We fill 200-litre steel drums and move them between pallets and a roller conveyor by truck and by hand. We want an overhead manipulator, guided by one worker, to take over.

1. Load: steel drums up to 300 kg, 572 mm across, 585 mm over the rims, 880 mm high. They stand in rows, with only the top and one side free.
2. Area: 3 m from the machine's turning axis at any working height, along at least 4 m of runway. The floor must stay clear for trucks.
3. Height: from the floor to a 750 mm conveyor, raised at 0.2 m/s or faster. The drum stays upright and can face any way.
4. Powered travel along the runway at 0.4 m/s or more.
5. A handhold between 800 and 1,400 mm above the floor at every lift height.
6. Building: four roof beams cross the runway at 0, 1,950, 4,300 and 5,950 mm, with undersides 2,992 mm above the floor. They take M16 beam clamps, 150 mm apart across the beam and 160 mm along it. Machine, runway and drum together: 2,000 kg at most.
7. Supply: compressed air at 8 bar, 1,000 l/min free air, G1/2, at the runway's end. There is no electric supply overhead.
8. If air fails or the worker presses stop, the drum stays up and gripped. An ungripped drum can't be raised, and a hanging drum can't be released.
9. Stopped, it holds its place against a 100 N push at the drum.
10. Duty: 500,000 lifts in ten years, indoors, dusty, 5 to 40 °C.
11. Standards: EN 14238 and ISO 4414.
12. Volume and cost: 30 a year, at a works cost of EUR 40,000 or less, without installation.

---

**What 300 kg at 3 m does**

The drum weighs 300 × 9.81 = 2,943 N. I draw the reach as 1,750 (arms) + 250 (head) + 1,400 (forearm) = 3,400 mm to the wrist, with the drum's axis up to 86 mm further out. The load alone then puts 2,943 × 3.49 = 10.3 kN m on the slewing axis. With the arm's own estimated weight it is about 15 kN m.

On rails 1,620 mm apart, the far rail would be lifted. The load's share is 2,943 × (3.49 − 0.81) / 1.62 = 4.9 kN upward, and the machine's weight doesn't cancel it in every position. The rollers therefore need a track above them as well as below.

**Choosing the layout**

| Question | Chosen | Rejected, and why |
|---|---|---|
| Support | Trolley on two rails | Single rail: takes the load's 10.3 kN m across its 100 mm width. Rails on floor posts: stand in the truck lane |
| Load path | Rigid arm | Rope balancer: can't hold a drum 3 m beside its rail |
| Keeping level | Parallelogram, arms 230 mm apart | Single arm: needs a second, controlled levelling drive |
| Lift power | Air cylinder | Electric drive: no supply overhead |
| Frames | Welded stock tube and cut plate | Castings: patterns spread over 30 machines don't suit the cost aim |

**Getting the arm high enough**

The roof beams leave 2,800 mm under the rails. The trolley's middle is cranked up 210 mm, so the slewing housing reaches 105 mm up between the rails. The lower arm pivot is then at 2,125 mm. The arms move 12° up and 23° down, which is 1,750 × (sin 12° + sin 23°) = 1,048 mm.

Fully raised, the head passes 16 mm under the rails. Fully lowered, the gripper's foot stops 11 mm above the floor. Jam nuts on a threaded rod set both ends. The gaps are as drawn; the arm's sag has to be worked out before the nuts' places are fixed.

**Sizing the lift cylinder**

The cylinder lies nearly parallel to the arms, 440 mm under the upper pivot. Its lever is 399 mm at the bottom, 440 mm at level and 431 mm at the top, so it always pushes with about four times the drum's weight: 2,943 × 1,611 / 399 = 11,900 N at worst.

The arm's own weight brings this to an estimated 19,500 N. A 200 mm bore gives 31,416 mm² × 0.7 MPa = 21,990 N at 7 bar and needs 6.2 bar. A 160 mm bore gives only 14,070 N.

A counterweight of about 300 kg, 715 mm behind the pivot, saves 300 × 9.81 × 715 / 440 = 4,780 N, or 1.5 bar. Without it the rated load would need more than 7 bar.

The 40 mm rod, taken as pinned over the full 1,311 mm, buckles at about 150 kN. The cylinder gives 25 kN at 8 bar.

**Arms, pivots and swivels**

With the forearm square to the arms, the load twists them by 2,943 × 1.486 = 4.4 kN m. Even one closed 150 × 100 × 5 tube takes this with the own weight's share: 6.3 × 10⁶ / (2 × 145 × 95 × 5) = 46 MPa of shear, where S355 yields at about 205. The cylinder's lever bends the upper tube with 19.5 kN × 0.44 m × 1,220 / 1,750 = 6.0 kN m, or about 80 MPa, and the pull along the arm adds an estimated 20 MPa.

Each of the arms' four pivots has two sealed spherical roller bearings, which tolerate welded bores. At the head their centres are 112 mm apart. With the arm's own weight, 6.3 / (2 × 0.112) = 28 kN falls on a bearing rated at 90 kN. Plain bushes would be cheaper, but would wear over 500,000 lifts.

The slewing spindle is 100 mm with a 40 mm bore for air tubes: 15 × 10⁶ / 95,700 = 157 MPa. The elbow spindle is a solid 70 mm: 6.3 × 10⁶ / 33,700 = 187 MPa. Both are quenched and tempered 42CrMo4, with a yield of at least 550 MPa, in paired taper roller bearings. Fatigue at the bearing shoulders, with fillets of only 2 and 1 mm, is still to be calculated.

With the arm raised and the elbow folded past about 133°, the gripper can be steered into the cylinder or the body. Two stop pins in the elbow's disc, 40° to each side of its back, therefore end the swing at 110° each way. With the buffer pressed flat it ends at 140° − arcsin(22 / 104) = 128°; a single pin would let it go to 150°, and to 168° pressed flat. The wrist stays at least 1.9 m from the turning axis. For a nearer drum the trolley rolls aside by up to 2.0 m, and even from the middle of its travel it has 2.26 m.

**Holding a drum from one side**

A hook goes under the rim and a beak comes down inside it. The drum's centre is 286 mm from the hook, so its foot swings toward the post, where a rubber-lined cradle stops it. That force is 2,943 × 0.286 / 0.64 = 1.3 kN, and the beak takes the same at the rim. The beak's face is an arc about its own pin, so this pull can't turn it open.

The post stands 580 mm from the wrist axis and the drum hangs 86 mm on the other side, which partly balances the gripper.

**Travel and brakes**

About 1,460 kg moves, too much to push all day. An air motor gives 28 N m / 0.0625 m = 448 N at a 125 mm wheel, at 77 rpm or 504 mm/s. A spring presses the wheel on the rail with about 2,200 N, so it needs a friction of 0.2. Buffers take ½ × 1,460 × 0.5² = 183 J; each is rated for 300 J.

After a stop, that mass would roll on against drag alone. The motor therefore has a brake that a spring shuts and the motor's supply air opens. Its 28 N m are good for 448 N, the wheel's grip for 2,200 × 0.2 = 440 N, and the trolley stands after 183 / 440 = 0.42 m.

Slew, elbow and wrist share one caliper design, 90 a year. At 7 bar each presses with 4,120 N. With friction of 0.35, the slew brake holds 2 × 0.35 × 4,120 × 0.197 = 568 N m, less about 3 % for the springs that lift the fixed pad. Air-applied brakes use stock cylinders, which serves the cost. Spring-applied ones would hold without trapped air.

**Materials and processes at 30 a year**

| Pieces | Material | Process and what it asks |
|---|---|---|
| Rails | 6063-T6 | Extruded; 381 m a year carries a die, so chamber, slots and grooves come free |
| Trolley, body, arms, head, forearm, gripper frame | S355 | Sawn tube and cut plate, welded; bearing seats bored afterwards |
| Spindles | 42CrMo4 | Turned, with fillets at the shoulders |
| Pivot pins | Hardened shaft steel | Ground stock, faced and tapped |
| Calipers, cylinder caps, piston | 6061-T6 | Milled or turned from bar |
| Brake discs | Stainless 304 | Laser-cut, ground on both faces |
| Counterweight | S235 | Round bar, faced and drilled |
| Covers, boxes | DC01 | Laser-cut and folded |

Bearings, seals, rollers, valves, compact cylinders and the air motor are bought.

**Air that fails safe**

A booster copies the pressure shut in a small reservoir, so any drum stays balanced when the lever is released. The raise signal passes a sensor on the beak's cylinder and a feeler under the hook. Air to open the beak comes only at no-load pressure. If the run signal vents, a valve on the cylinder shuts it in, the motor is emptied and its brake springs shut, the other brakes close and the beak stays shut.

The supply hangs in a coil on a guide wire. A four-passage rotary union lets the arm slew without end. One conduit carries ten tubes along the arm, with a slack loop beside the forearm for the elbow's 220°. Two tubes leave it for the elbow and wrist brakes, and eight go on to the gripper.

**Assembly and service**

On site the rails are spliced at the second roof beam and hung first. The slewing unit is built on the bench and bolted under the trolley, which runs in before the rails' ends are closed. Body, arms, head, cylinder, forearm, gripper and counterweight follow in that order. Shims fill the welded gaps at the pivots. A pivot pin comes out once one of its end washers is removed; for the body's pins the covers and the control box come off first. 

**Check against the brief**

| Target | Verdict |
|---|---|
| 300 kg | Not shown: estimated 6.2 bar against a 6.5 bar regulator; seal friction to be tested, and the counterweight made heavier if 0.3 bar doesn't cover it |
| Reach 3 m, travel 4 m | Met: 3,175 mm to the drum's axis at the lowest point, with the drum turned inward; 4,520 mm; nothing stands on the floor |
| Floor to 750 mm | Met: drum's underside reaches about 870 mm |
| Lift 0.2 m/s | Not shown: needs about 680 l/min; pressure loss in the coil and the 12 mm tubes to be calculated, and the flow tested |
| Upright, any direction | Met: parallelogram; one full wrist turn |
| Travel 0.4 m/s | Not shown: the motor is rated for 0.5 m/s at 448 N, but the loaded rollers' drag must be worked out |
| Handhold 800–1,400 mm | Met: loops reach up to 843 mm at the lowest, start at 1,151 mm at the highest |
| Beams, 2,000 kg | Pattern met; estimated 1,700 kg with drum |
| Air only | Met without electrics; lifting takes 680 of the 1,000 l/min at 0.2 m/s and over 900 at full speed, and the travel motor's draw has yet to be added |
| Failure and release rules | Provided for; to be tested |
| 100 N push | Not met once the air is lost: slew about 146 N by calculation at 7 bar, at the drum's outer wall, but only about 102 N at the 5 bar at which a failing supply stops the machine, and less as that air leaks; travel holds 440 N by calculation once the motor's brake has shut, but has only motor drag while the run signal lasts (if that is under 100 N, the travel lever alone must open the brake), and the lift rests on shut-in air, which gives a little: to be tested |
| 500,000 lifts | Pivot bearings ample: (90 / 28)^(10/3) = 49 million turns; welds to be calculated for fatigue before release, and tested |
| Dust, 5 to 40 °C | NBR suits the temperatures; arm pivots and rollers are sealed, but the needle bushes in the cylinder's eyes still need seals; dusty brakes to be tested |
| Standards | To be assessed |
| EUR 40,000 | Not costed, which must be done before release; stock tube, cut plate and the shared caliper serve it |

Weak spots still open:
- The lift stops have no buffers. The blow on the limiter's rod and pins at full lifting speed has to be worked out, and buffers put before the jam nuts if it is too much.
Weak spots that must be cured:
- The elbow stop takes a loaded arm only at up to about 15°/s. That is 0.4 m/s at the drum, slower than a walk, and the 34 mm between disc and forearm leave no room for larger buffers: the stop has to move out past the elbow brake, be sized for walking pace and still end the swing short of 133°.
- The brakes depend on trapped air once the supply is lost. Springs must close them and air open them, at 5 bar too; the cylinders for this have to be worked out and will cost more.

Neither of these two changes is in the model that follows, and both hold up its release. Their weight and cost are still to be added up. To be tested then: a full drum run into the elbow stop at a walk, and a 100 N push on the stopped machine with its supply shut off and the air let out of its brakes.

design.py (build123d, millimetres) builds the pieces and their assembly, and ends with product, the parts list, where each made piece names the folder of its shop programs. Part 1 of 5:

FILE: design.py
import math
from collections import defaultdict, namedtuple
from contextlib import contextmanager
from functools import cache

from build123d import *


Tube = namedtuple("Tube", "deep wide wall corner")
Taper = namedtuple("Taper", "bore od width cone cup corner")
Ring = namedtuple("Ring", "bore od width")
Unit = namedtuple("Unit", "x y wide long high")
Port = namedtuple("Port", "unit way along d")

# Pose and ranges, in degrees; the lift counts downward from level
SLEW, LIFT, ELBOW, WRIST = 148, 4, -109, -45
LIFT_UP, LIFT_DOWN, ELBOW_SWING, WRIST_SWING = -12, 23, 110, 180
WORKING_BAR, HIGHEST_BAR = 7, 8

# Runway; heights on runway and trolley count from the rails' underside
RAIL_Z, RAIL_X = 2800, 810
RAIL_W, RAIL_H, RAIL_WALL, RAIL_LIP, RAIL_SLOT = 100, 180, 6, 12, 28
RAIL_CHAMBER = 71  # 1 over the rollers, so that its ceiling takes the uplift
CHAMBER_WALL, HAUNCH_W, HAUNCH_H = 7, 5, 25  # the chamber's walls thicken toward the lips, behind the low line groove
SPLICE_Y, SHORT_RAIL = 50, 2150
LONG_RAIL = 4200  # one bay of the hall's runway, for 4.5 m of travel
SPLICE_L, SPLICE_H, SPLICE_T, SPLICE_Z = 400, 150, 8, 95
SPLICE_BOLTS, SPLICE_ROWS = (60, 150), (106, 134)
CORE_W, CORE_H, CORE_Z = 87.7, 50, 120  # fills the rail's box at the splice, so that the bolts clamp solid metal
HANGERS_Y, HANGER_T, HANGER_SCREW = (-1900, SPLICE_Y, 2400, 4050), 12, 125
HANGER_W, HANGER_L, HANGER_CLAMP = 220, 300, (80, 75)  # M16 beam clamps on the roof steel, with room for a spanner beside the rail
TEE_ROOF, SLOT_BAR_T = 170, 12  # T-slot in the rail's top
STOP_W, STOP_H, STOP_L, STOP_BOLT, STOP_SCREWS = 85.7, 70.7, 130, 65, ((-25, 20), (25, 20))
STOP_Z = RAIL_LIP + RAIL_CHAMBER / 2
BUFFER_D, BUFFER_H, END_T = 63, 100, 6  # two buffers stop 180 J in 55
WIRE_X, WIRE_Z, SUPPLY_X, COIL_R, COIL_PITCH, COIL_END = 630, 106, 700, 45, 90, -180
TERMINAL_STUD, TERMINAL_SLEEVE, TERMINAL_INSIDE = 45, 50, 25  # tensions the guide wire
NEAR_END, FAR_END = SPLICE_Y - SHORT_RAIL, SPLICE_Y + LONG_RAIL

# Runners
RUNNER_Y, RUNNER_L, RUNNER_T, RUNNER_LOW, RUNNER_HIGH = 570, 230, 20, -35, 75
ROLLER_D, ROLLER_W, ROLLER_HUB, ROLLER_PLAY, AXLE_D, AXLE_Y = 70, 22, 25, 0.7, 20, 75
AXLE_Z = RAIL_LIP + ROLLER_D / 2
NOSE_Y, NOSE_TOP, NOSE_LOW = 143, -1, -22
GUIDE_Y, GUIDE_D, GUIDE_W, GUIDE_NECK, GUIDE_STUD = 130, 24, 11, 1.5, 12  # upright rollers in the rail's slot, 2 clear of each lip
RUNNER_CHEEK_T, RUNNER_BOLTS, RUNNER_BOLT_Z, RUNNER_HOLES, LUG_Z, RUNNER_EAR = 8, (-85, 85), -18, range(-55, 56, 22), -68, (100, -45)
ROPE_D, ROPE_EYE_D, ROPE_BOW, ROPE_CLIP_PITCH = 8, 13, 30, 30  # safety ropes, 7 x 19, 41 kN

# Trolley
BEAM = Tube(100, 60, 8, 12)
BEAM_Y, BEAM_TOP_Z, BEAM_TOP_HALF, BEAM_RISE, CRANK = 230, 95, 325, 210, 52
BEAM_LOW_Z, BEAM_SLOPE = BEAM_TOP_Z - BEAM_RISE, BEAM_RISE / math.sin(math.radians(CRANK))
KNEE_X = BEAM_TOP_HALF + BEAM_RISE / math.tan(math.radians(CRANK))
SIDE_T, FLANGE_T, KNEE_T = 20, 8, 10
SIDE_X, BEAM_INSIDE = RAIL_X - SIDE_T / 2, BEAM_Y - BEAM.wide / 2
CROSS_X, CENTRE_T, KNEE_HOLE, ROPE_HOLE = 310, 25, (288, 12), (585, -110)
TANK_D, TANK_L, TANK_X, TANK_Z, TANK_FOOT_Y, TANK_SCREW, TANK_PORT = 165, 530, -620, 90, 168, 40, 100
TANK_BOSS, TANK_VALVE_Y, DUMP_L = 8, -150, 44
TAB_T, TAB_Z, FILTER_TAB_T = 8, -85, 12
FILTER_X, FILTER_Z, FILTER_W, FILTER_DEEP, FILTER_SCREWS = 445, -10, 70, 52, (-18, 18)

# Tractor
WHEEL_D, WHEEL_W, WHEEL_Y = 125, 80, 800  # small enough for the raised arm to slew under it
WHEEL_Z = 0.3 - WHEEL_D / 2  # the tread is pressed so flat on the rail
TRACTOR_T, TRACTOR_HALF, TRACTOR_R, TRACTOR_PIVOT, TRACTOR_BUSH, TRACTOR_PLAY = 15, 45, 55, (520, -120), Ring(20, 23, 20), 0.15  # it rocks on a shoulder screw
JACK_X, JACK_Y, JACK_LUG_Z, JACK_LUG_T, JACK_LUG_L, JACK_GAP, JACK_BOLT = 30, 278, -150, 15, 33, 5, 120
SPRING_LUG_Z, SPRING_LUG_T, SPRING_LUG_L, SPRING_LUG_W = JACK_LUG_Z + JACK_LUG_T + JACK_GAP, 12, 46, 40
DIE_SPRING, DIE_SPRING_FREE, SPRING_WASHER = Ring(16, 32, 51), 64, Ring(13, 30, 6)  # gives the wheel 2,200 N, within a tenth as the trolley rocks; on the tail, out of the raised arm's way
TIE_POST_R, TIE_POST_ANGLES, MOTOR_BOLT_R, MOTOR_SHAFT, MOTOR_SHAFT_L = 85, (22, 172, 338), 35, 25, 136
MOTOR_L, MOTOR_FLANGE_T, MOTOR_PORT, KEY_W, KEY_H, KEY_L, KEY_SEAT = 170, 10, (-75, 145), 8, 7, 50, 8.5
MOTOR_SOCKETS = (-11, 5, 17)  # supply, and a pilot for each way
MOTOR_BRAKE_D, MOTOR_BRAKE_L = 64, 45  # on the motor's end; it springs shut when the dump valve vents the supply
WHEEL_CAP_D, WHEEL_CAP_L, WHEEL_CAP_GRIP, WHEEL_BEARING = 100, 100, 45, Ring(25, 52, 15)  # bearing 6205

# Swivels; their heights count from the upper face of their brake discs
CUP_FIT = 0.04  # a bearing cup's seat is so much under size: P7
BUSH_FIT, SEAL_FIT = 0.06, 0.3  # wrapped bushes and lip seals are sold so much over size
DISC_T, SLEW_DISC, ELBOW_DISC, WRIST_DISC = 7.5, 430, 360, 400  # ground on both faces, from 8 plate
COLLAR_FILLET = 4  # under the collars of the slew and elbow spindles
SLEW_Z, SLEW_OD, SLEW_L, SLEW_BOLT_R, SLEW_SPIGOT = 2690, 220, 215, 95, 160
SLEW_BEARING, SLEW_SEAL, SLEW_NUT = Taper(100, 150, 32, 32, 24, 2), Ring(125, 150, 12), Ring(100, 130, 20)  # bearings 32020
SLEW_PITCH, ELBOW_PITCH, WRIST_PITCH = 2, 2, 1.5  # of the spindles' threads
SLEW_CONE, SLEW_PIN_R, SLEW_PIN_ANGLE, SLEW_HOLES = 18, 150, 195, 24
HUB_TOP, HUB_RING, HUB_FOOT, HUB_SPIGOT, HUB_D = -55, -90, -170, 160, 230
SLEW_TOP, SLEW_END, SLEW_BORE = SLEW_L + 21, -218, 40
UNION_CAP_T, UNION_CAP_SCREW, UNION_SCREW, UNION_D, UNION_H = 5, 120, 50, 50, 82
ROTOR_D, ROTOR_SCREW_R, ROTOR_SCREW_ANGLE, ROTOR_SEAT, ROTOR_SPIGOT = 76, 32, 60, 3.5, 20
UNION_PORTS, ROTOR_PORTS = (25, 44, 57, 70), ((-10, 0), (4, 11), (9, 0), (4, -11))  # main air, the two travel pilots and the run signal
ELBOW_Z, ELBOW_OD, ELBOW_L, ELBOW_BOLT_R = -121, 140, 328, 60
ELBOW_BEARING, ELBOW_SEAL = Taper(70, 100, 20, 20, 16, 1), Ring(80, 100, 10)  # bearings 32914
ELBOW_CONES, ELBOW_TOP_NUT, ELBOW_NUT = (14, 300), Ring(70, 92, 18), Ring(70, 100, 24)
ELBOW_PIN_R, ELBOW_WASHER_T, ELBOW_CAP_T, ELBOW_CAP_R = 104, 5, 4, 63
ELBOW_PIN_ANGLE = 140  # a stop pin for each way; even with a buffer pressed flat, the elbow ends at 128, before the gripper meets the body
ELBOW_MOUTH, ELBOW_BUFFER_D, ELBOW_BUFFER_H, ELBOW_BUFFER_STUD, ELBOW_BUFFER_X = 112, 30, 30, 9, 93  # the mouth takes the nut's socket
SECTOR_PIN_D, SECTOR_PIN_L, STOP_PIN_D, STOP_PIN_L, STOP_STUD_L, STOP_HOLE, STOP_BLOCK_T = 14, 30, 24, 24, 31, 16.5, 15
WRIST_Z, WRIST_OD, WRIST_LOW, WRIST_HIGH, WRIST_FLANGE, WRIST_FLANGE_T, WRIST_BOLT_R = -215, 125, 43, 178, 160, 25, 65
WRIST_BEARING, WRIST_SEAL, WRIST_NUT = Taper(50, 80, 20, 20, 15.5, 1), Ring(60, 80, 8), Ring(50, 75, 20)  # bearings 32010
WRIST_CONES, WRIST_SHIELD_T, WRIST_HUB_FLANGE, WRIST_HUB_FOOT, WRIST_NECK = (57, 176), 3, -28, -60, 100
WRIST_PIN_R, WRIST_BLOCK_W, WRIST_BLOCK_Z, STOP_PIN_PLAY = 112, 20, 4, 0.3
WRIST_SLOT = math.degrees(math.asin((WRIST_BLOCK_W + STOP_PIN_D) / 2 / WRIST_PIN_R))  # the pin floats so far each way, and the wrist makes a full turn
WRIST_THREAD = (WRIST_CONES[1] + WRIST_SHIELD_T + 3, WRIST_CONES[1] + WRIST_SHIELD_T + WRIST_NUT.width + 2)

# Brakes; a caliper's sizes count from the disc's rim, in its middle plane
CALIPER_W, CALIPER_IN, CALIPER_OUT, CALIPER_TOP, CALIPER_BASE = 80, -50, 40, 35, -115
SEAM_Z, SEAM_W, SEAM_DEEP = -45, 2, 0.5
CALIPER_TOE, CALIPER_FOOT, CALIPER_SCREWS, BRACKET_END, BRACKET_T = -94, -82, ((-76, -22), (-76, 22)), -60, 20
SHOULDER_D, SHOULDER_L, SHOULDER_THREAD, SHOULDER_NECK, SHOULDER_HOLE = 20, 60, 22, 4.8, 20.25  # ISO 7379 screws with M16, on which the calipers float
PAD_X, PAD_D, PAD_T, PAD_GAP, PAD_LIFT, PLUNGER_D, SHIM_T = -18, 36, 12, 0.5, 1, 24, 1.5
RETURN_WIRE, RETURN_OD, RETURN_COILS, RETURN_FREE = 3, 27, 3, 32  # springs that lift the fixed pad off the disc
RETURN_L = SHOULDER_L - SHIM_T - (CALIPER_FOOT - CALIPER_BASE)
COMPACT_BORE, COMPACT_ROD, COMPACT_E, COMPACT_HOLES, COMPACT_PORT, COMPACT_OUT = 63, 16, 75.5, 56.5, 8.2, 8  # ISO 21287 cylinders
BRAKE_STROKE, BRAKE_RETURN, BEAK_STROKE = 5, 100, 35  # the brakes have two pistons on one rod, and a return spring of so many newtons
BRAKE_RAM_L, BEAK_RAM_L = 99, 49 + BEAK_STROKE
G18, G12 = 9.73, 20.96  # pipe threads G1/8 and G1/2
COIL, MAIN, FEED, PILOT, NIPPLE, ELBOW_HIGH, ELBOW_REACH, GLAND_L = 14, 12, 4, 3, 10, 19, 30, 32  # air tubes and their fittings
CONDUIT = 21.2  # its bore of 17 takes three feed and seven pilot tubes, 38 % full
UNION_TUBES = (MAIN, PILOT, PILOT, PILOT)

# Body; its heights count from the lower arm's pivot
PIVOT_Z, PIVOT_GAP, RAM_DROP = 2125, 230, 210
CHEEK_HALF, CHEEK_Y, CHEEK_T, CHEEK_TOP, CHEEK_CORNER, CHEEK_LOW, TOP_T = 123, 120, 20, 370, -245, -299, 25
WEB_X, WEB_LOW, WEB_T, WEB_HOLE, SHELF_X, SHELF_L, SHELF_Z, SUPPLY_Z = 70, 303, 12, 38, -35, 150, -146, 331
SHEET, BEND_R = 2, 2
COVER_Y, COVER_DEEP, COVER_SCREWS, COVER_NOTCH = 175, 53, (320, 65, -185), (88, 346)
COVER_PLAY = 0.5  # each side, over the cut and painted edges of cheek and top plate
COVER_HALF = CHEEK_HALF + COVER_PLAY + SHEET
BOX_Y, BOX_Z, BOX_W, BOX_H, BOX_DEEP = 180, 180, 450, 440, 132
BOX_MOUNTS = [(x, y) for x in (-90, 90) for y in (-27, 99)]
BOX_PORT, BOX_BRAKE_PORT, BOX_GLAND = (178, 103), (-195, 170), (-175, 30)
BOX_UNION_PORTS, BOX_RAM_PORTS = ((165, 172), (165, 200), (165, 55)), ((165, -170), (195, -170))
PANEL_T, DOOR_POSTS = 10, [(x, y) for x in (-120, 120) for y in (-185, 185)]
MANIFOLD, CHECK, BOOSTER = Unit(125, 0, 30, 300, 40), Unit(57, 135, 36, 30, 36), Unit(-30, 135, 70, 70, 65)
LOAD_REG, EMPTY_REG, TRIM = Unit(35, 30, 50, 44, 50), Unit(35, -56, 50, 44, 50), Unit(-48, -13, 30, 110, 36)
PILOT_TANK, SHUTTLE, BRAKE_VALVE = Unit(-120, 40, 40, 60, 70), Unit(-120, -72, 16, 40, 26), Unit(25, -140, 60, 32, 36)
WATCH, RUN_BLOCK = Unit(74, -98, 24, 24, 36), Unit(-60, -150, 16, 32, 26)
UNIT_PORT, UNIT_FOOT, UNIT_EAR = 20, 7, 8

# Arms
ARM, ARM_TUBE, ARM_CAP_T, ARM_SHORT = 1750, Tube(100, 150, 5, 10), 5, 100
ARM_Y, ARM_PLATE_T, BOSS_D, FORK_L, FORK_R, ROOT_L = ARM_TUBE.wide / 2, 15, 105, 230, 60, 200
ARM_START, ARM_END = BOSS_D / 2 + ARM_CAP_T, ARM - ARM_SHORT - ARM_CAP_T
PIVOT_BEARING, PIN_D, SHIM_PACK, BOSS_GAP = Ring(40, 80, 28), 40, Ring(40, 50, 5), 3  # sealed spherical roller bearings; each pack of shims is made up to the welded gap
PIN_SHORT, PIVOT_SHORT, WASHER_D, WASHER_T = 0.4, 2.5, 55, 5  # a pin is shorter than its pack, so that the end washers clamp it
LEVER_Y, LEVER_T, LEVER_PIN, LEVER_FROM, LEVER_TO = 85, 15, (1220, -440), 1220, 1405
TAIL_BOLTS = [(x, z) for x in (-140, -215, -290) for z in (-36, 36)]
WEIGHT_X, WEIGHT_D, WEIGHT_L, WEIGHT_ARM_T, WEIGHT_END_T, WEIGHT_SLEEVE, WEIGHT_BORE, WEIGHT_ROD = -715, 290, 200, 12, 8, 30, 25, 745
ARM_CLIPS, CLIP_REACH, CLIP_HIGH = (620, 950), 19, 13

# Lift cylinder, 200 bore; its lengths count from the rear pivot
EYE_L, EYE_R, EYE_W, EYE_PLATE_T, NEEDLE = 150, 40, 60, 15, Ring(40, 47, 20)
CAP_SIDE, CAP_R, CAP_T, CAP_SPIGOT, CAP_PORT = 220, 20, 40, 10, -30
SENSE_PORT, SENSING_H, SENSING_SOCKETS, RUPTURE_H, BLOCKING_H, BLOCKING_PILOT = -68, 44, (14, 28), 22, 46, 38  # the valves in the rear cap
TIE_PITCH, TIE_OVER, TIE_THREAD, TIE_WIRE = 175, 20, 35, 15
RAM_BORE, RAM_WALL, BARREL_L, ROD_D, ROD_L = 200, 5, 490, 40, 610
PISTON_L, PISTON_SOCKET, PISTON_POCKET, CUP_SEAL, GUIDE_BAND = 60, 15, 22, Ring(185, 200, 10), Ring(197, 200, 15)
CUP_Z, BAND_Z, O_RING_Z, ROD_BUSH, WIPER = 8, 35, 45, Ring(40, 44, 40), Ring(40, 50, 7)
BONDED_SEAL, BARREL_LEAD = Ring(20.7, 28, 1.5), (1.2, 2.5)
BARREL_FROM = EYE_L + EYE_PLATE_T + CAP_T
RAM_FRONT = BARREL_FROM + BARREL_L + CAP_T
TIE_L = RAM_FRONT - EYE_L + 2 * TIE_OVER
SLEEVE_PLAY = 0.3

# Lift limiter; its lengths count from the rod end's ball
LIMITER_PIN, LIMITER_LUG_T, BALL_W, BALL_BORE, ROD_END_L = (195, 387), 20, 25, 20, 77
LIMITER_Y = CHEEK_Y + CHEEK_T - BALL_W / 2
LIMITER_FROM, LIMITER_TO, LIMITER_THREADS, LIMITER_PITCH, LIMITER_WIRE, JAM_NUT_H = 50, 722, (320, 110), 1.5, 19, 18
COLLAR_X, COLLAR_D, COLLAR_BOSS_D, COLLAR_BOSS_Y, COLLAR_BUSH = 455, 55, 50, 85, Ring(30, 34, 26)

# Elbow head and forearm
HEAD_X, HEAD_Y, HEAD_T, HEAD_R, HEAD_TOP, HEAD_RIB_X = 250, 60, 10, 65, 200, 60
FOREARM, FORE_TUBE, FORE_Z, FORE_BOSS_D, FORE_FLAT = 1400, Tube(120, 80, 8, 12), -102, 135, 47
FORE_BOSS_TOP, FORE_BOSS_LOW, STOP_BLOCK_L, STOP_BLOCK_H, FORE_CLIPS, TEE_X, TEE_L = -22, -172, 40, 31, (780, 1060), 920, 60
ELBOW_THREADS = [(FORE_BOSS_LOW - ELBOW_WASHER_T - ELBOW_NUT.width - 1, FORE_BOSS_LOW - ELBOW_WASHER_T), (ELBOW_CONES[1], ELBOW_CONES[1] + ELBOW_TOP_NUT.width + 3)]

# Gripper; its sizes count from the levelling pin, under the wrist's axis
GRIP_Z, POST, GRIP_TAIL, POST_X, POST_LOW, POST_CAP_T = -134, Tube(80, 80, 5, 10), -120, 580, -858, 4
CLEVIS_HALF, CLEVIS_Y, CLEVIS_T, LEVEL_X, LEVEL_PIN_D = 125, 41, 15, 100, 25
CLEVIS_TOP = WRIST_HUB_FOOT - GRIP_Z - CLEVIS_T
POST_FACE, POST_BACK, GUSSET_T = POST_X - POST.wide / 2, POST_X + POST.wide / 2, 10
POST_SLEEVE_D, POST_SLEEVE_WALL = 15, 2
POST_BOLTS = [(POST_X + x, z) for x in (-22, 22) for z in (-133, -213, -293)]
BEAM_CLIP, POST_CLIP, LOW_CLIP = (215, 8), -205, -560
CLAMP_FRONT, CLAMP_TOP, CLAMP_FLOOR, CLAMP_Y, CLAMP_T, CLAMP_SIDE_T = 440, -67, -349, 62, 12, 10
CLAMP_SCREWS = [(456, z) for z in (-86, -129, -172)]
HEEL_X, HEEL_STOP_W, HEEL_STOP_H, HEEL_STOP_T = 470, 21, 16, 6
JAW_Y, JAW_T, JAW_CHEEK_T, JAW_PACKER_T, JAW_SCREWS = 38, 12, 8, 10, ((226, -148), (298, -138), (316, -342))
JAW_SHIM_T = CLAMP_Y - JAW_Y - JAW_T - JAW_PACKER_T
DRUM_R, DRUM_X = 286, -86  # a 200 litre steel drum, 572 across
HOOK_TOP, HOOK_T, HOOK_BACK, HOOK_SCREWS = -283, 20, 310, (252, 292)
HOOK_SLIDE = 4  # the hook is set back in its slots for drums with a closing ring
HOOK_SLOT = 10.3  # close on the M10 screws, so that the slots' flanks carry the hook and keep it level
FEELER_X, FEELER_L, FEELER_W, FEELER_H, FEELER_SCREWS, FEELER_TRAVEL = 250, 70, 24, 22, (232, 272), 5
BEAK_PIN, BEAK_T, BEAK_PIN_D, BEAK_PIN_PLAY, BEAK_RAM_X = (346, -274), 15, 16, 1, 485
BEAK_GAP, BEAK_FACE, BEAK_LEAD = 3, (19, -7), (8, 11)  # its face is an arc about its pin, so the drum's pull can't turn it
SENSOR_X, SENSOR_Z, SENSOR_L, SENSOR_W, SENSOR_H = BEAK_RAM_X - COMPACT_E / 2 + 0.3, -296, 28, 22, 18  # on the beak's cylinder, where the piston stands when the beak is home
FORK_BASE, FORK_PIN, FORK_W, FORK_SLOT, FORK_DOWEL, DOWEL_FIT = 18, 52, 36, 19, 12, 0.03
FORK_Z = CLAMP_FLOOR + BEAK_RAM_L + COMPACT_OUT + BEAK_STROKE
FOOT_L, FOOT_W, FOOT_H, FOOT_FLANGE_T, SKIRT_T, FOOT_LOCKS = 112, 200, 90, 12, 10, (-40, 40)
FOOT_SCREWS, FOOT_HOLES = [(x, y) for x in (-22, 22) for y in (-75, 75)], [(y, z) for y in (-62, 62) for z in (-28, 28)]
CRADLE_Z = POST_LOW - FOOT_FLANGE_T - FOOT_H / 2
STEM_COLLAR, STEM_COLLAR_SCREW = Ring(50, 78, 19), 32
STEM_D, STEM_WALL, STEM_FROM, STEM_TO = 50, 8, 320, 642
CRADLE_ARC, CRADLE_H, CRADLE_WEB_T, CRADLE_BAND_T, CRADLE_PAD_T = 42, 70, 8, 6, 8

# Handle
HANDLE, HANDLE_Z, HANDLE_X, HANDLE_LOW, HANDLE_HIGH, HANDLE_FLANGE_T = Tube(50, 50, 3, 6), -430, 975, -883, -113, 10
HANDLE_FLANGE_W, HANDLE_FLANGE_H, HANDLE_PAD_T = 72, 100, 8
HANDLE_SCREWS = [(y, z) for y in (-18, 18) for z in (-38, 38)]
LOOP_D, LOOP_WALL, LOOP_R, LOOP_Y, LOOP_H, HANDLE_CAP_T = 28, 2, 56, 175, 740, 6
LEVER_TAB_T, LEVER_TAB_Y, LEVER_TAB_Z = 5, 120, -513
STOP_BUTTON_Z, STOP_GROMMET = -250, (-18, 50)  # in the far loop
PULPIT_X, PULPIT_Z, PULPIT_W, PULPIT_H, PULPIT_DEEP, PULPIT_BACK_T = 895, -390, 84, 456, 62, 6
BUTTONS, PULPIT_POSTS, PULPIT_INLET, PULPIT_OUTLET, PANEL_HOLE, GROMMET_D = (160, 35, -90), (-170, 205), 95, -145, 22.5, 20
BUTTON_SOCKETS, LEVER_SOCKETS, SOCKET_DEEP, INDICATOR_SOCKET = (-7, 7), (-11, 0, 11), 22, (-25, -25, 16)
DISTRIBUTOR, CLAMP_VALVE = Unit(16, PULPIT_INLET, 16, 64, 26), Unit(0, -35, 16, 56, 26)  # on the valve box's back

PITCH = {5: 0.8, 6: 1, 8: 1.25, 10: 1.5, 12: 1.75, 16: 2, 20: 2.5, 24: 3, G18: 0.907, G12: 1.814}
CLEAR = {5: 5.5, 6: 6.6, 8: 9, 10: 11, 12: 13.5, 16: 17.5, 20: 22}
X, Y, Z = Vector(1, 0, 0), Vector(0, 1, 0), Vector(0, 0, 1)
BOTH = (1, -1)
UP, DOWN = (Align.CENTER, Align.CENTER, Align.MIN), (Align.CENTER, Align.CENTER, Align.MAX)
FROM_LEFT, FROM_BELOW, FROM_CORNER = (Align.MIN, Align.CENTER), (Align.CENTER, Align.MIN), (Align.MIN, Align.MIN)


# Features that many pieces share


def polar(r, angle):
    return r * math.cos(math.radians(angle)), r * math.sin(math.radians(angle))


def circle_of(r, count, first=0):
    return [polar(r, first + 360 * k / count) for k in range(count)]


def square_of(pitch):
    return [(x * pitch / 2, y * pitch / 2) for x in BOTH for y in BOTH]


def tangent(point, centre, r, turn):
    """Where a line from the point touches the circle; turn is 1 or -1 for the one or the other side."""
    dx, dy = point[0] - centre[0], point[1] - centre[1]
    x, y = polar(r, math.degrees(math.atan2(dy, dx) + turn * math.acos(r / math.hypot(dx, dy))))
    return centre[0] + x, centre[1] + y


def facing(point, axis, side=None):
    """A place whose z points along the axis."""
    return Location(Plane(point, side or (Y if abs(axis.X) > 0.9 else X), axis))


def holes(d, points):
    """Round holes in the sketch."""
    with Locations(*points):
        Circle(d / 2, mode=Mode.SUBTRACT)


def drill(d, depth, points, axis=Z):
    """Holes into a face that looks along the axis."""
    with Locations(*[facing(p, axis) for p in points]):
        Cylinder(d / 2, depth, align=DOWN, mode=Mode.SUBTRACT)


def tap_drill(d):
    return round((d - PITCH[d]) * 4) / 4 if d > 14 else round(d - PITCH[d], 1)


def tap(d, depth, points, axis=Z):
    """Blind tapped holes; the core hole goes three pitches deeper."""
    drill(d, depth, points, axis)
    drill(tap_drill(d), depth + 3 * PITCH[d], points, axis)


def half_section(start, outside, inside=(), lead=1):
    """Half of a turned piece from z = start; outside and inside are runs of (diameter, z at its end). Free corners get a lead-in, grooves stay square."""

    def wall(runs, sign):
        points, low = [], start
        for k, (d, high) in enumerate(runs):
            for z, beyond, way in ((low, runs[:k][::-1], 1), (high, runs[k + 1 :], -1)):
                free = d and all(sign * (d - other) > 0 for other, _ in beyond)
                size = min(lead, 0.2 * abs(d - beyond[0][0]) if beyond else lead, 0.4 * (high - low))
                points += [(d / 2 - sign * size, z), (d / 2, z + way * size)][::way] if free else [(d / 2, z)]
            low = high
        return points

    with BuildSketch(Plane.XZ) as section:
        Polygon(*wall(outside, 1), *wall(inside or [(0, outside[-1][1])], -1)[::-1], align=None)
    return section.sketch


def round_shoulder(part, d, z, r):
    """A fillet where a shaft of this diameter meets its shoulder."""
    fillet([e for e in part.edges().filter_by(GeomType.CIRCLE) if abs(e.radius - d / 2) < 0.01 and abs(e.arc_center.Z - z) < 0.01], r)


def widen_mouth(d, z):
    """A chamfer at the top of a bore, which clears its spindle's fillet."""
    size = COLLAR_FILLET + 0.5
    with Locations((0, 0, z)):
        Cone(d / 2, d / 2 + size, size, align=DOWN, mode=Mode.SUBTRACT)


def tube_section(tube, plane=Plane.YZ):
    with BuildSketch(plane) as section:
        RectangleRounded(tube.deep, tube.wide, tube.corner)
        RectangleRounded(tube.deep - 2 * tube.wall, tube.wide - 2 * tube.wall, tube.corner - tube.wall, mode=Mode.SUBTRACT)
    return section.sketch


def sawn_tube(tube, length, start=0, end=0):
    """A box tube along x, its depth along y, with its ends mitred by these angles."""
    with BuildPart() as part:
        extrude(tube_section(tube, Plane.YZ.offset(-tube.deep)), amount=length + 2 * tube.deep)
        split(bisect_by=Plane((0, 0, 0), z_dir=(*polar(1, -start), 0)), keep=Keep.TOP)
        split(bisect_by=Plane((length, 0, 0), z_dir=(*polar(1, -end), 0)), keep=Keep.BOTTOM)
    return part.part


def flat(length, width, t, bores=(), corner=0):
    """A rectangular plate about its middle; bores are (diameter, places)."""
    with BuildPart() as plate:
        with BuildSketch():
            RectangleRounded(length, width, corner) if corner else Rectangle(length, width)
            for d, points in bores:
                holes(d, points)
        extrude(amount=t)
    return plate.part


def disc(d, t, bores):
    with BuildPart() as plate:
        with BuildSketch():
            Circle(d / 2)
            for size, points in bores:
                holes(size, points)
        extrude(amount=t)
    return plate.part


def sleeve(od, bore, length, lead=0.5):
    with BuildPart() as part:
        revolve(half_section(0, [(od, length)], [(bore, length)], lead), axis=Axis.Z)
    return part.part


def channel_section(width, depth, plane):
    """A folded U that opens toward the plane's y."""
    with BuildSketch(plane) as section:
        RectangleRounded(width, 2 * depth, BEND_R + SHEET, align=FROM_BELOW)
        with Locations((0, SHEET)):
            RectangleRounded(width - 2 * SHEET, 2 * depth, BEND_R, align=FROM_BELOW, mode=Mode.SUBTRACT)
        Rectangle(width, depth, align=FROM_BELOW, mode=Mode.INTERSECT)
    return section.sketch


def tray(width, height, depth):
    """A sheet with four edges folded up, open at the corners."""
    relief = BEND_R + SHEET
    with BuildPart() as part:
        extrude(channel_section(width, depth, Plane.XZ), amount=height / 2 - relief, both=True)
        extrude(channel_section(height, depth, Plane.YZ), amount=width / 2 - relief, both=True)
    return part.part


# Runway


def rail_profile():
    """Outline and void of the extrusion: a roller chamber below, a box and a T-slot above, and a line groove high and low on each flank."""
    side, inside, chamber, roof = RAIL_W / 2, RAIL_W / 2 - RAIL_WALL, RAIL_W / 2 - CHAMBER_WALL, RAIL_LIP + RAIL_CHAMBER
    flank = [p for z in (16, 166) for p in ((side, z), (side - 1.5, z + 1.5), (side - 1.5, z + 3.5), (side, z + 5))]
    right = [(chamber, roof), (chamber, RAIL_LIP + HAUNCH_H), (chamber - HAUNCH_W, RAIL_LIP), (RAIL_SLOT / 2, RAIL_LIP), (RAIL_SLOT / 2, 0), (side - 3, 0), (side, 3), *flank,
             (side, RAIL_H - 3), (side - 3, RAIL_H), (9, RAIL_H), (9, TEE_ROOF), (17, TEE_ROOF), (17, TEE_ROOF - 15)]
    void = [(inside, roof + 8), (inside, RAIL_H - 8), (24, RAIL_H - 8), (24, TEE_ROOF - 22)]
    return [half + [(-x, y) for x, y in half[::-1]] for half in (right, void)]


def rail(length, splice_end):
    outline, void = rail_profile()
    with BuildPart() as part:
        with BuildSketch():
            Polygon(*outline, align=None)
            Polygon(*void, align=None, mode=Mode.SUBTRACT)
        extrude(amount=length)
        drill(CLEAR[10], RAIL_W, [(RAIL_W / 2, y, abs(splice_end - z)) for z in SPLICE_BOLTS for y in SPLICE_ROWS], X)
        drill(CLEAR[12], RAIL_W, [(RAIL_W / 2, STOP_Z, abs(length - splice_end - STOP_BOLT))], X)
    return part.part


@cache
def make_long_rail():
    return rail(LONG_RAIL, LONG_RAIL)


@cache
def make_short_rail():
    return rail(SHORT_RAIL, 0)


@cache
def make_splice_plate():
    return flat(SPLICE_L, SPLICE_H, SPLICE_T, [(CLEAR[10], [(s * x, z - SPLICE_Z) for s in BOTH for x in SPLICE_BOLTS for z in SPLICE_ROWS])], 8)


@cache
def make_splice_core():
    with BuildPart() as core:
        Box(CORE_W, CORE_H, SPLICE_L)
        drill(CLEAR[10], CORE_W, [(CORE_W / 2, y - CORE_Z, s * z) for s in BOTH for z in SPLICE_BOLTS for y in SPLICE_ROWS], X)
    return core.part


@cache
def make_hanger_plate():
    clamps = [(x * HANGER_CLAMP[0], y * HANGER_CLAMP[1]) for x in BOTH for y in BOTH]
    return flat(HANGER_W, HANGER_L, HANGER_T, [(CLEAR[12], [(0, s * HANGER_SCREW) for s in BOTH]), (18, clamps)], 12)


@cache
def make_slot_bar():
    return flat(32, 290, SLOT_BAR_T, [(12, [(0, s * HANGER_SCREW) for s in BOTH])])


@cache
def make_end_stop():
    with BuildPart() as block:
        Box(STOP_W, STOP_H, STOP_L, align=UP)
        with Locations(*[(s * STOP_W / 2, -STOP_H / 2) for s in BOTH]):
            Box(2 * HAUNCH_W, 2 * HAUNCH_H, STOP_L, align=UP, mode=Mode.SUBTRACT)  # rebates for the rail's haunches
        drill(CLEAR[12], STOP_W, [(STOP_W / 2, 0, STOP_BOLT)], X)
        tap(10, 31, [(0, 0, STOP_L)])
        tap(8, 17, [(x, y, 0) for x, y in STOP_SCREWS], -Z)
    return block.part


@cache
def make_end_plate():
    return flat(RAIL_W, RAIL_H - 4, END_T, [(CLEAR[8], [(x, STOP_Z + y - RAIL_H / 2) for x, y in STOP_SCREWS])], 5)


@cache
def make_wire_arm():
    """The end plate of the right rail: it also holds the hose's guide wire and the shut-off valve."""
    wire, supply = (WIRE_X - RAIL_X, WIRE_Z - RAIL_H / 2), (SUPPLY_X - RAIL_X, WIRE_Z - RAIL_H / 2)
    with BuildPart() as plate:
        with BuildSketch():
            RectangleRounded(RAIL_W, RAIL_H - 4, 5)
            SlotCenterPoint(supply, wire, 60)
            holes(CLEAR[8], [(x, STOP_Z + y - RAIL_H / 2) for x, y in STOP_SCREWS])
            holes(CLEAR[8], [wire])
            holes(21.5, [supply])
        extrude(amount=END_T)
    return plate.part


# Runners


@cache
def make_runner_body():
    """A nose at each end carries a guide roller."""
    half = RUNNER_L / 2
    end = [(half, RUNNER_LOW), (NOSE_Y, NOSE_LOW), (NOSE_Y, NOSE_TOP), (half, NOSE_TOP), (half, RUNNER_HIGH)]
    with BuildPart() as plate:
        with BuildSketch():
            Polygon(*end, *[(-x, y) for x, y in end[::-1]], align=None)
            SlotCenterPoint((RUNNER_EAR[0], RUNNER_LOW), RUNNER_EAR, 34)
            holes(ROPE_EYE_D, [RUNNER_EAR])
            holes(AXLE_D, [(s * AXLE_Y, AXLE_Z) for s in BOTH])
            holes(CLEAR[8], [(x, RUNNER_BOLT_Z) for x in RUNNER_BOLTS])
        extrude(amount=RUNNER_T)
        tap(8, GUIDE_STUD + 3, [(s * GUIDE_Y, NOSE_TOP, RUNNER_T / 2) for s in BOTH], Y)
    return plate.part


@cache
def make_runner_cheek():
    eye, tip = (0, LUG_Z), (RUNNER_L / 2 - 5, -16)
    low = tangent(tip, eye, 28, -1)
    with BuildPart() as plate:
        with BuildSketch():
            Polygon((tip[0], -5), (-tip[0], -5), (-tip[0], tip[1]), (-low[0], low[1]), low, tip, align=None)
            with Locations(eye):
                Circle(28)
            holes(20.5, [eye])
            holes(CLEAR[8], [(x, RUNNER_BOLT_Z) for x in RUNNER_BOLTS])
            holes(8, [(x, RUNNER_BOLT_Z) for x in RUNNER_HOLES])
        extrude(amount=RUNNER_CHEEK_T)
    return plate.part


def clipped_pin(d, half, groove, slot):
    """A pin about its middle, with a DIN 471 groove beyond each end of the pack."""
    with BuildPart() as pin:
        revolve(half_section(-half - 4, [(d, -half - slot), (groove, -half), (d, half), (groove, half + slot), (d, half + 4)], lead=0.5), axis=Axis.Z)
    return pin.part


@cache
def make_runner_axle():
    return clipped_pin(AXLE_D, RUNNER_T / 2 + ROLLER_HUB + ROLLER_PLAY, 19, 1.3)


# Trolley


@cache
def make_beam_top():
    return sawn_tube(BEAM, 2 * BEAM_TOP_HALF, -CRANK / 2, CRANK / 2)


@cache
def make_beam_slope():
    return sawn_tube(BEAM, BEAM_SLOPE, -CRANK / 2, -CRANK / 2)


@cache
def make_beam_end():
    return sawn_tube(BEAM, SIDE_X - KNEE_X, CRANK / 2)


@cache
def make_cross_tube():
    return sawn_tube(BEAM, 2 * BEAM_INSIDE)


@cache
def make_side_plate():
    low, high = BEAM_LOW_Z - BEAM.deep / 2 - FLANGE_T, BEAM_LOW_Z + BEAM.deep / 2 + FLANGE_T
    end = [(560, low), (640, -66), (618, -38), (505, -38), (440, high)]
    with BuildPart() as plate:
        with BuildSketch() as outline:
            Polygon(*end, *[(-x, y) for x, y in end[::-1]], align=None)
            fillet(outline.vertices(), 20)
            holes(20.5, [(s * RUNNER_Y, LUG_Z) for s in BOTH])
            holes(ROPE_EYE_D, [(s * ROPE_HOLE[0], ROPE_HOLE[1]) for s in BOTH])
            holes(16, [TRACTOR_PIVOT])
        extrude(amount=SIDE_T)
    return plate.part


@cache
def make_flange_plate():
    """Flares from the side plate into both beams."""
    spine, reach = 45, 220
    with BuildPart() as plate:
        with BuildSketch() as outline:
            Rectangle(spine, 770, align=FROM_LEFT)
            with Locations(*[(0, s * BEAM_Y) for s in BOTH]):
                Rectangle(reach, BEAM.wide - 10, align=FROM_LEFT)
            fillet([v for v in outline.vertices() if abs(v.X - spine) < 1 and abs(v.Y) < 300], 80)
        extrude(amount=FLANGE_T)
    return plate.part


@cache
def make_knee_gusset():
    corner = Vector(BEAM_TOP_HALF - BEAM.deep / 2 * math.tan(math.radians(CRANK / 2)), BEAM_TOP_Z - BEAM.deep / 2)
    toe = corner + Vector(polar(150, -CRANK))
    with BuildPart() as plate:
        with BuildSketch():
            with BuildLine():
                Polyline((205, -5), (170, corner.Y), corner, toe, (335, toe.Y))
                RadiusArc((335, toe.Y), (205, -5), -130)
            make_face()
            holes(GROMMET_D, [KNEE_HOLE])
        extrude(amount=KNEE_T)
    return plate.part


@cache
def make_centre_plate():
    bores = [(SLEW_SPIGOT, [(0, 0)]), (CLEAR[16], circle_of(SLEW_BOLT_R, 8, 22.5)), (6, [(0, s * UNION_CAP_SCREW) for s in BOTH]), (20, [(-190, 90)])]
    return flat(2 * CROSS_X - BEAM.wide, 2 * BEAM_INSIDE, CENTRE_T, bores)


@cache
def make_tank_tab():
    return flat(120, 2 * (BEAM_INSIDE - TANK_FOOT_Y), TAB_T, [(CLEAR[8], [(s * TANK_SCREW, 0) for s in BOTH])])


@cache
def make_filter_tab():
    return flat(FILTER_W, 36, FILTER_TAB_T, [(8, [(x, 0) for x in FILTER_SCREWS])], 6)


# Tractor

ROCKER_PIVOT = (TRACTOR_PIVOT[0] - WHEEL_Y, TRACTOR_PIVOT[1] - WHEEL_Z)


def tractor_disc(bore):
    """The round of a tractor plate, with an ear for each tie post."""
    with BuildSketch() as outline:
        Circle(TRACTOR_R)
        for angle in TIE_POST_ANGLES:
            SlotCenterPoint(polar(0.8 * TIE_POST_R, angle), polar(TIE_POST_R, angle), 30)
            Rectangle(0.8 * TIE_POST_R, 30, rotation=angle, align=FROM_LEFT)
        holes(CLEAR[8], [polar(TIE_POST_R, angle) for angle in TIE_POST_ANGLES])
        holes(6, circle_of(MOTOR_BOLT_R, 4, 45))
        holes(bore, [(0, 0)])
    return outline.sketch


@cache
def make_tractor_plate():
    """A rocker, about the wheel's axis: the spring presses its tail down, and so the wheel up."""
    (x, y), tail, seat = ROCKER_PIVOT, JACK_Y - WHEEL_Y - SPRING_LUG_W / 2, SPRING_LUG_Z - WHEEL_Z
    with BuildPart() as plate:
        with BuildSketch():
            Polygon((tail, seat), (tail, seat - 30), (x, y - 42), (0, -TRACTOR_R), (0, 40), (x, y + 45), (tail + 70, seat + 25), (tail + 45, seat), align=None)
            add(tractor_disc(40))
            holes(CLEAR[8], [polar(TIE_POST_R, angle) for angle in TIE_POST_ANGLES])
            holes(6, circle_of(MOTOR_BOLT_R, 4, 45))
            holes(40, [(0, 0)])
            holes(40.4, [ROCKER_PIVOT])
        extrude(amount=TRACTOR_T)
    return plate.part


@cache
def make_motor_plate():
    with BuildPart() as plate:
        extrude(tractor_disc(40.2), amount=TRACTOR_T)
    return plate.part


@cache
def make_tractor_boss():
    return sleeve(40, TRACTOR_BUSH.od, SHOULDER_L - 2 * TRACTOR_PLAY)


@cache
def make_jack_lug():
    """Welded to the side plate; it holds the spring's bolt."""
    return flat(JACK_LUG_L, 50, JACK_LUG_T, [(12, [(JACK_X - (SIDE_T + JACK_LUG_L) / 2, 0)])])


@cache
def make_spring_lug():
    """Welded on the tractor plate's tail; the spring stands on it."""
    return flat(SPRING_LUG_L, SPRING_LUG_W, SPRING_LUG_T, [(15, [(JACK_X - TRACTOR_HALF - TRACTOR_T + SPRING_LUG_L / 2, 0)])])


@cache
def make_tie_post():
    with BuildPart() as post:
        Cylinder(10, 2 * TRACTOR_HALF, align=UP)
        tap(8, 18, [(0, 0, 2 * TRACTOR_HALF)])
        tap(8, 18, [(0, 0, 0)], -Z)
    return post.part


@cache
def make_wheel_cap():
    with BuildPart() as cap:
        revolve(half_section(0, [(WHEEL_CAP_D, WHEEL_CAP_L)], [(WHEEL_BEARING.od, WHEEL_BEARING.width), (46, 24), (25, 30), (0, WHEEL_CAP_L)]), axis=Axis.Z)
        for d, depth in ((CLEAR[6], WHEEL_CAP_L), (11, WHEEL_CAP_L - WHEEL_CAP_GRIP)):
            drill(d, depth, [(x, y, WHEEL_CAP_L) for x, y in circle_of(MOTOR_BOLT_R, 4, 45)])
    return cap.part


# Slew


def cup_seats(bearing, low, high, between, end):
    """The bore for two bearings; low and high are their outer faces."""
    seat = bearing.od - CUP_FIT
    return [(seat, low + bearing.width), (between, high - bearing.width), (seat, end)]


@cache
def make_slew_housing():
    seats = cup_seats(SLEW_BEARING, SLEW_CONE, SLEW_L, 135, SLEW_L + 5)
    with BuildPart() as housing:
        revolve(half_section(0, [(SLEW_OD, SLEW_L), (SLEW_SPIGOT - 0.1, SLEW_L + 5)], seats), axis=Axis.Z)
        tap(16, 34, [(x, y, SLEW_L) for x, y in circle_of(SLEW_BOLT_R, 8, 22.5)])
        tap(8, 15, [(x, y, 0) for x, y in circle_of(SLEW_BOLT_R, 6)], -Z)
    return housing.part


@cache
def make_slew_spindle():
    """M100 x 2 at both ends; the rotary union is screwed on its top, and four air tubes run down its bore."""
    d, foot = SLEW_BEARING.bore, HUB_FOOT - TOP_T
    outside = [(d, foot), (d - 3, foot + 4), (d, HUB_TOP), (145, -10), (SLEW_SEAL.bore, SLEW_CONE), (d, SLEW_L - 4), (d - 3, SLEW_L), (d, SLEW_TOP)]
    with BuildPart() as spindle:
        revolve(half_section(SLEW_END, outside, [(SLEW_BORE, SLEW_TOP)], 1.5), axis=Axis.Z)
        round_shoulder(spindle, d, HUB_TOP, COLLAR_FILLET)
        round_shoulder(spindle, d, SLEW_CONE, SLEW_BEARING.corner)
        tap(5, 11, [(x, y, SLEW_TOP) for x, y in circle_of(ROTOR_SCREW_R, 4, ROTOR_SCREW_ANGLE)])
    return spindle.part


@cache
def make_union_cap():
    with BuildPart() as cap:
        with BuildSketch():
            Circle(82)
            SlotCenterPoint((0, 0), (0, UNION_CAP_SCREW), 22)
            holes(ROTOR_D + 4, [(0, 0)])
            holes(CLEAR[6], [(0, s * UNION_CAP_SCREW) for s in BOTH])
            holes(5, [(0, s * UNION_SCREW) for s in BOTH])
        extrude(amount=UNION_CAP_T)
    return cap.part


@cache
def make_slew_disc():
    rings = circle_of(SLEW_PIN_R, SLEW_HOLES) + circle_of(178, SLEW_HOLES, 180 / SLEW_HOLES)
    return disc(SLEW_DISC, DISC_T, [(SLEW_SEAL.bore + 5, [(0, 0)]), (CLEAR[8], circle_of(SLEW_BOLT_R, 6) + rings)])


@cache
def make_sector_pin():
    """Parked in the slew disc; the slew turns all round, and nothing meets it."""
    with BuildPart() as pin:
        revolve(half_section(-SECTOR_PIN_L, [(SECTOR_PIN_D, 0), (6.4, 2.5), (8, 18)], lead=0.8), axis=Axis.Z)
    return pin.part


@cache
def make_stop_pin():
    """M16, with a plain shank in the disc."""
    with BuildPart() as pin:
        revolve(half_section(-STOP_PIN_L, [(STOP_PIN_D, 0), (16, DISC_T - 1), (13, DISC_T + 2), (16, STOP_STUD_L)], lead=1.2), axis=Axis.Z)
    return pin.part


# Brakes


@cache
def make_caliper():
    jaw, throat = DISC_T / 2 + PAD_GAP + PAD_T, -DISC_T / 2 - PAD_LIFT - PAD_T - 1
    with BuildPart() as body:
        with BuildSketch(Plane.XZ) as outline:
            Polygon((CALIPER_TOE, CALIPER_BASE), (CALIPER_OUT, CALIPER_BASE), (CALIPER_OUT, CALIPER_TOP), (CALIPER_IN, CALIPER_TOP), (CALIPER_IN, jaw), (12, jaw), (12, throat),
                    (CALIPER_IN, throat), (CALIPER_IN, CALIPER_FOOT), (CALIPER_TOE, CALIPER_FOOT), align=None)
            corners = ((12, jaw), (12, throat), (CALIPER_IN, CALIPER_FOOT), (CALIPER_OUT, CALIPER_TOP))
            fillet([v for v in outline.vertices() if any(math.dist((v.X, v.Y), c) < 0.1 for c in corners)], 10)
        extrude(amount=CALIPER_W / 2, both=True)
        drill(PLUNGER_D, throat - CALIPER_BASE, [(PAD_X, 0, CALIPER_BASE)], -Z)
        tap(6, 14, [(PAD_X + x, y, CALIPER_BASE) for x, y in square_of(COMPACT_HOLES)], -Z)
        drill(SHOULDER_HOLE, CALIPER_FOOT - CALIPER_BASE, [(x, y, CALIPER_BASE) for x, y in CALIPER_SCREWS], -Z)
        drill(CLEAR[6], CALIPER_TOP - jaw, [(PAD_X, 0, CALIPER_TOP)])
        with Locations((CALIPER_OUT, 0, SEAM_Z)):
            Box(2 * SEAM_DEEP, CALIPER_W, SEAM_W, mode=Mode.SUBTRACT)
    return body.part

@cache
def make_brake_plunger():
    """M10 into the cylinder's rod, M6 into the pad."""
    length = -DISC_T / 2 - PAD_LIFT - PAD_T - (CALIPER_BASE + COMPACT_OUT)
    with BuildPart() as plunger:
        revolve(half_section(-14, [(10, -2.5), (8, 0), (PLUNGER_D - 0.08, length), (4.7, length + 1.5), (6, length + 7.5)], lead=0.6), axis=Axis.Z)
    return plunger.part


@cache
def make_caliper_shim():
    """Chosen from 0.3 to 3, to set the fixed pad's gap when the caliper is at rest."""
    middle = (CALIPER_TOE + BRACKET_END) / 2
    with BuildPart() as shim:
        with BuildSketch():
            with Locations((middle, 0)):
                Rectangle(BRACKET_END - CALIPER_TOE, CALIPER_W)
            holes(SHOULDER_D + 1, CALIPER_SCREWS)
        extrude(amount=SHIM_T)
    return shim.part


@cache
def make_caliper_spring():
    return make_ring(RETURN_OD - 2 * RETURN_WIRE, RETURN_OD, RETURN_L)


def brake_bracket(hub, disc_d):
    """Reaches from a round hub to the foot of the caliper."""
    with BuildPart() as plate:
        with BuildSketch():
            Rectangle(disc_d / 2 + BRACKET_END, CALIPER_W, align=FROM_LEFT)
            holes(hub, [(0, 0)])
            holes(16, [(disc_d / 2 + x, y) for x, y in CALIPER_SCREWS])
        extrude(amount=BRACKET_T)
    return plate.part


@cache
def make_slew_brake_bracket():
    return brake_bracket(HUB_D, SLEW_DISC)


@cache
def make_elbow_brake_bracket():
    return brake_bracket(FORE_BOSS_D, ELBOW_DISC)


@cache
def make_wrist_brake_bracket():
    return brake_bracket(WRIST_OD, WRIST_DISC)


# Body


@cache
def make_body_hub():
    with BuildPart() as hub:
        revolve(half_section(HUB_FOOT - TOP_T, [(HUB_SPIGOT, HUB_FOOT), (210, HUB_RING), (HUB_D, HUB_TOP)], [(SLEW_BEARING.bore, HUB_TOP)]), axis=Axis.Z)
        widen_mouth(SLEW_BEARING.bore, HUB_TOP)
    return hub.part


@cache
def make_top_plate():
    return flat(2 * CHEEK_HALF, 2 * (CHEEK_Y + CHEEK_T), TOP_T, [(HUB_SPIGOT + 1, [(0, 0)])])


def cheek_outline(half, top):
    with BuildSketch() as outline:
        with BuildLine():
            Polyline((half, CHEEK_CORNER), (half, top), (-half, top), (-half, CHEEK_CORNER))
            ThreePointArc((-half, CHEEK_CORNER), (0, CHEEK_LOW), (half, CHEEK_CORNER))
        make_face()
    return outline.sketch


@cache
def make_cheek():
    with BuildPart() as plate:
        extrude(cheek_outline(CHEEK_HALF, CHEEK_TOP), amount=CHEEK_T)
        drill(PIN_D, CHEEK_T, [(0, y, CHEEK_T) for y in (PIVOT_GAP, 0, -RAM_DROP)])
        drill(10, CHEEK_T, [(x, BOX_Z + y, CHEEK_T) for x, y in BOX_MOUNTS])
        for s in BOTH:
            tap(5, 11, [(s * CHEEK_HALF, y, CHEEK_T / 2) for y in COVER_SCREWS], s * X)
    return plate.part


@cache
def make_body_web():
    return flat(2 * CHEEK_Y, CHEEK_TOP - WEB_LOW, WEB_T, [(WEB_HOLE, [(0, SUPPLY_Z - (CHEEK_TOP + WEB_LOW) / 2)])])


@cache
def make_body_shelf():
    return flat(SHELF_L, 2 * CHEEK_Y, WEB_T)


@cache
def make_limiter_lug():
    low, high = (150, COVER_NOTCH[1] + 4), (150, 408)
    with BuildPart() as plate:
        with BuildSketch():
            Polygon((-20, 295), (112, 295), (112, low[1]), low, tangent(low, LIMITER_PIN, 28, 1), tangent(high, LIMITER_PIN, 28, -1), high, (COVER_NOTCH[0] + 4, high[1]), (COVER_NOTCH[0] + 4, 385), (-20, 385), align=None)
            with Locations(LIMITER_PIN):
                Circle(28)
            holes(BALL_BORE, [LIMITER_PIN])
        extrude(amount=LIMITER_LUG_T)
    return plate.part


def cover():
    """A channel that lies over a cheek's pivots, its face on z = 0."""
    half, top = COVER_HALF, CHEEK_TOP + TOP_T
    with BuildPart() as part:
        extrude(channel_section(2 * half, COVER_DEEP, Plane.XZ.offset(-top)), amount=top - CHEEK_CORNER)
        extrude(cheek_outline(CHEEK_HALF - BEND_R - SHEET, top), amount=SHEET)
        drill(CLEAR[5], 2 * half, [(half, y, COVER_Y - CHEEK_Y - CHEEK_T / 2) for y in COVER_SCREWS], X)
    return part.part


@cache
def make_near_cover():
    with BuildPart() as part:
        add(cover())
        with Locations(COVER_NOTCH):
            Box(60, 60, COVER_DEEP, align=Align.MIN, mode=Mode.SUBTRACT)  # for the limiter's lug
    return part.part


@cache
def make_far_cover():
    with BuildPart() as part:
        add(cover())
        drill(22, SHEET, [(x, BOX_Z + y, SHEET) for x, y in BOX_MOUNTS])
    return part.part


def band_arc():
    """Outer radius and half angle of the strip that closes a cover's round end."""
    half, rise = CHEEK_HALF - BEND_R - SHEET, CHEEK_CORNER - CHEEK_LOW
    r = (half**2 + rise**2) / (2 * rise)
    return r, math.degrees(math.asin((half - 1) / r))


def rolled(r, t, half_angle, width):
    """A strip rolled about z, r outside, that lies evenly about +x."""
    with BuildPart() as strip:
        with BuildSketch(Plane.XZ.rotated((0, 0, -half_angle))):
            with Locations((r - t, 0)):
                Rectangle(t, width, align=FROM_CORNER)
        revolve(axis=Axis.Z, revolution_arc=2 * half_angle)
    return strip.part


@cache
def make_cover_band():
    r, half_angle = band_arc()
    return rolled(r, SHEET, half_angle, COVER_Y - SHEET - CHEEK_Y - CHEEK_T - 1)


@cache
def make_box_standoff():
    return sleeve(20, CLEAR[10], BOX_Y - CHEEK_Y - CHEEK_T)


@cache
def make_control_box():
    with BuildPart() as box:
        add(tray(BOX_W, BOX_H, BOX_DEEP))
        drill(CLEAR[10], SHEET, [(x, y, SHEET) for x, y in BOX_MOUNTS])
        drill(21.5, SHEET, [(s * BOX_PORT[0], BOX_PORT[1], SHEET) for s in BOTH])
        drill(12, SHEET, [(x, y, SHEET) for x, y in (BOX_BRAKE_PORT, *BOX_UNION_PORTS, *BOX_RAM_PORTS)])
        drill(25.5, SHEET, [(BOX_GLAND[0], -BOX_H / 2, BOX_GLAND[1])], -Y)
    return box.part


@cache
def make_box_door():
    with BuildPart() as door:
        add(tray(BOX_W + 2 * SHEET + 6, BOX_H + 2 * SHEET + 6, 18))
        drill(CLEAR[6], SHEET, [(x, y, SHEET) for x, y in DOOR_POSTS])
    return door.part


def unit_screws(unit):
    return [(unit.x, unit.y + s * (unit.long / 2 + UNIT_EAR)) for s in BOTH]


VALVES = {"Air manifold": MANIFOLD, "Check valve": CHECK, "Volume booster": BOOSTER, "Load regulator": LOAD_REG, "No-load regulator": EMPTY_REG, "Trim valve": TRIM,
          "Pilot reservoir": PILOT_TANK, "Shuttle valve": SHUTTLE, "Brake valve": BRAKE_VALVE, "Supply watch valve": WATCH, "Run distributor": RUN_BLOCK}
VALVE_SCREWS = [p for unit in VALVES.values() for p in unit_screws(unit)]
PULPIT_SCREWS = unit_screws(DISTRIBUTOR) + unit_screws(CLAMP_VALVE)


@cache
def make_valve_panel():
    return flat(284, 400, PANEL_T, [(CLEAR[10], BOX_MOUNTS), (6, DOOR_POSTS), (5, VALVE_SCREWS)], 8)


# Arms


@cache
def make_upper_tube():
    return sawn_tube(ARM_TUBE, ARM_END - ARM_START)


@cache
def make_lower_tube():
    with BuildPart() as tube:
        add(sawn_tube(ARM_TUBE, ARM_END - ARM_START))
        drill(COLLAR_BOSS_D, ARM_TUBE.wide, [(COLLAR_X - ARM_START, 0, ARM_Y)])
        drill(5, ARM_TUBE.wall, [(x - ARM_START, CLIP_REACH, ARM_Y) for x in ARM_CLIPS])
    return tube.part


@cache
def make_arm_cap():
    return flat(ARM_TUBE.wide - 4, ARM_TUBE.deep - 4, ARM_CAP_T, [(6, [(0, -30)])], ARM_TUBE.corner - 2)  # with a vent for welding


def pivot_boss(half):
    """Lies between two faces 2 * half apart, with a seat for a bearing at each end."""
    end, back = half - BOSS_GAP, half - SHIM_PACK.width
    with BuildPart() as boss:
        revolve(half_section(-end, [(BOSS_D, end)], cup_seats(PIVOT_BEARING, -back, back, 70, end)), axis=Axis.Z)
    return boss.part


@cache
def make_arm_boss():
    return pivot_boss(CHEEK_Y)


@cache
def make_root_plate():
    with BuildPart() as plate:
        with BuildSketch():
            Rectangle(ROOT_L, ARM_TUBE.deep - 16, align=FROM_LEFT)
            holes(BOSS_D, [(0, 0)])
        extrude(amount=ARM_PLATE_T)
    return plate.part


@cache
def make_fork_plate():
    high = ARM_TUBE.deep / 2
    with BuildPart() as plate:
        with BuildSketch() as outline:
            Circle(FORK_R)
            Rectangle(FORK_L, 2 * high, align=(Align.MAX, Align.CENTER))
            fillet([v for v in outline.vertices() if -FORK_R < v.X < 0 and abs(abs(v.Y) - high) < 0.1], 120)
            holes(PIN_D, [(0, 0)])
        extrude(amount=ARM_PLATE_T)
    return plate.part


@cache
def make_tail_plate():
    upper = [(ROOT_L, 42), (110, 42), (40, 75), (-40, 75), (-100, 60), (-325, 60)]
    with BuildPart() as plate:
        with BuildSketch() as outline:
            Polygon(*upper, *[(x, -y) for x, y in upper[::-1]], align=None)
            fillet(outline.vertices(), 15)
            holes(BOSS_D + 0.4, [(0, 0)])
            holes(12, TAIL_BOLTS)
        extrude(amount=ARM_PLATE_T)
    return plate.part
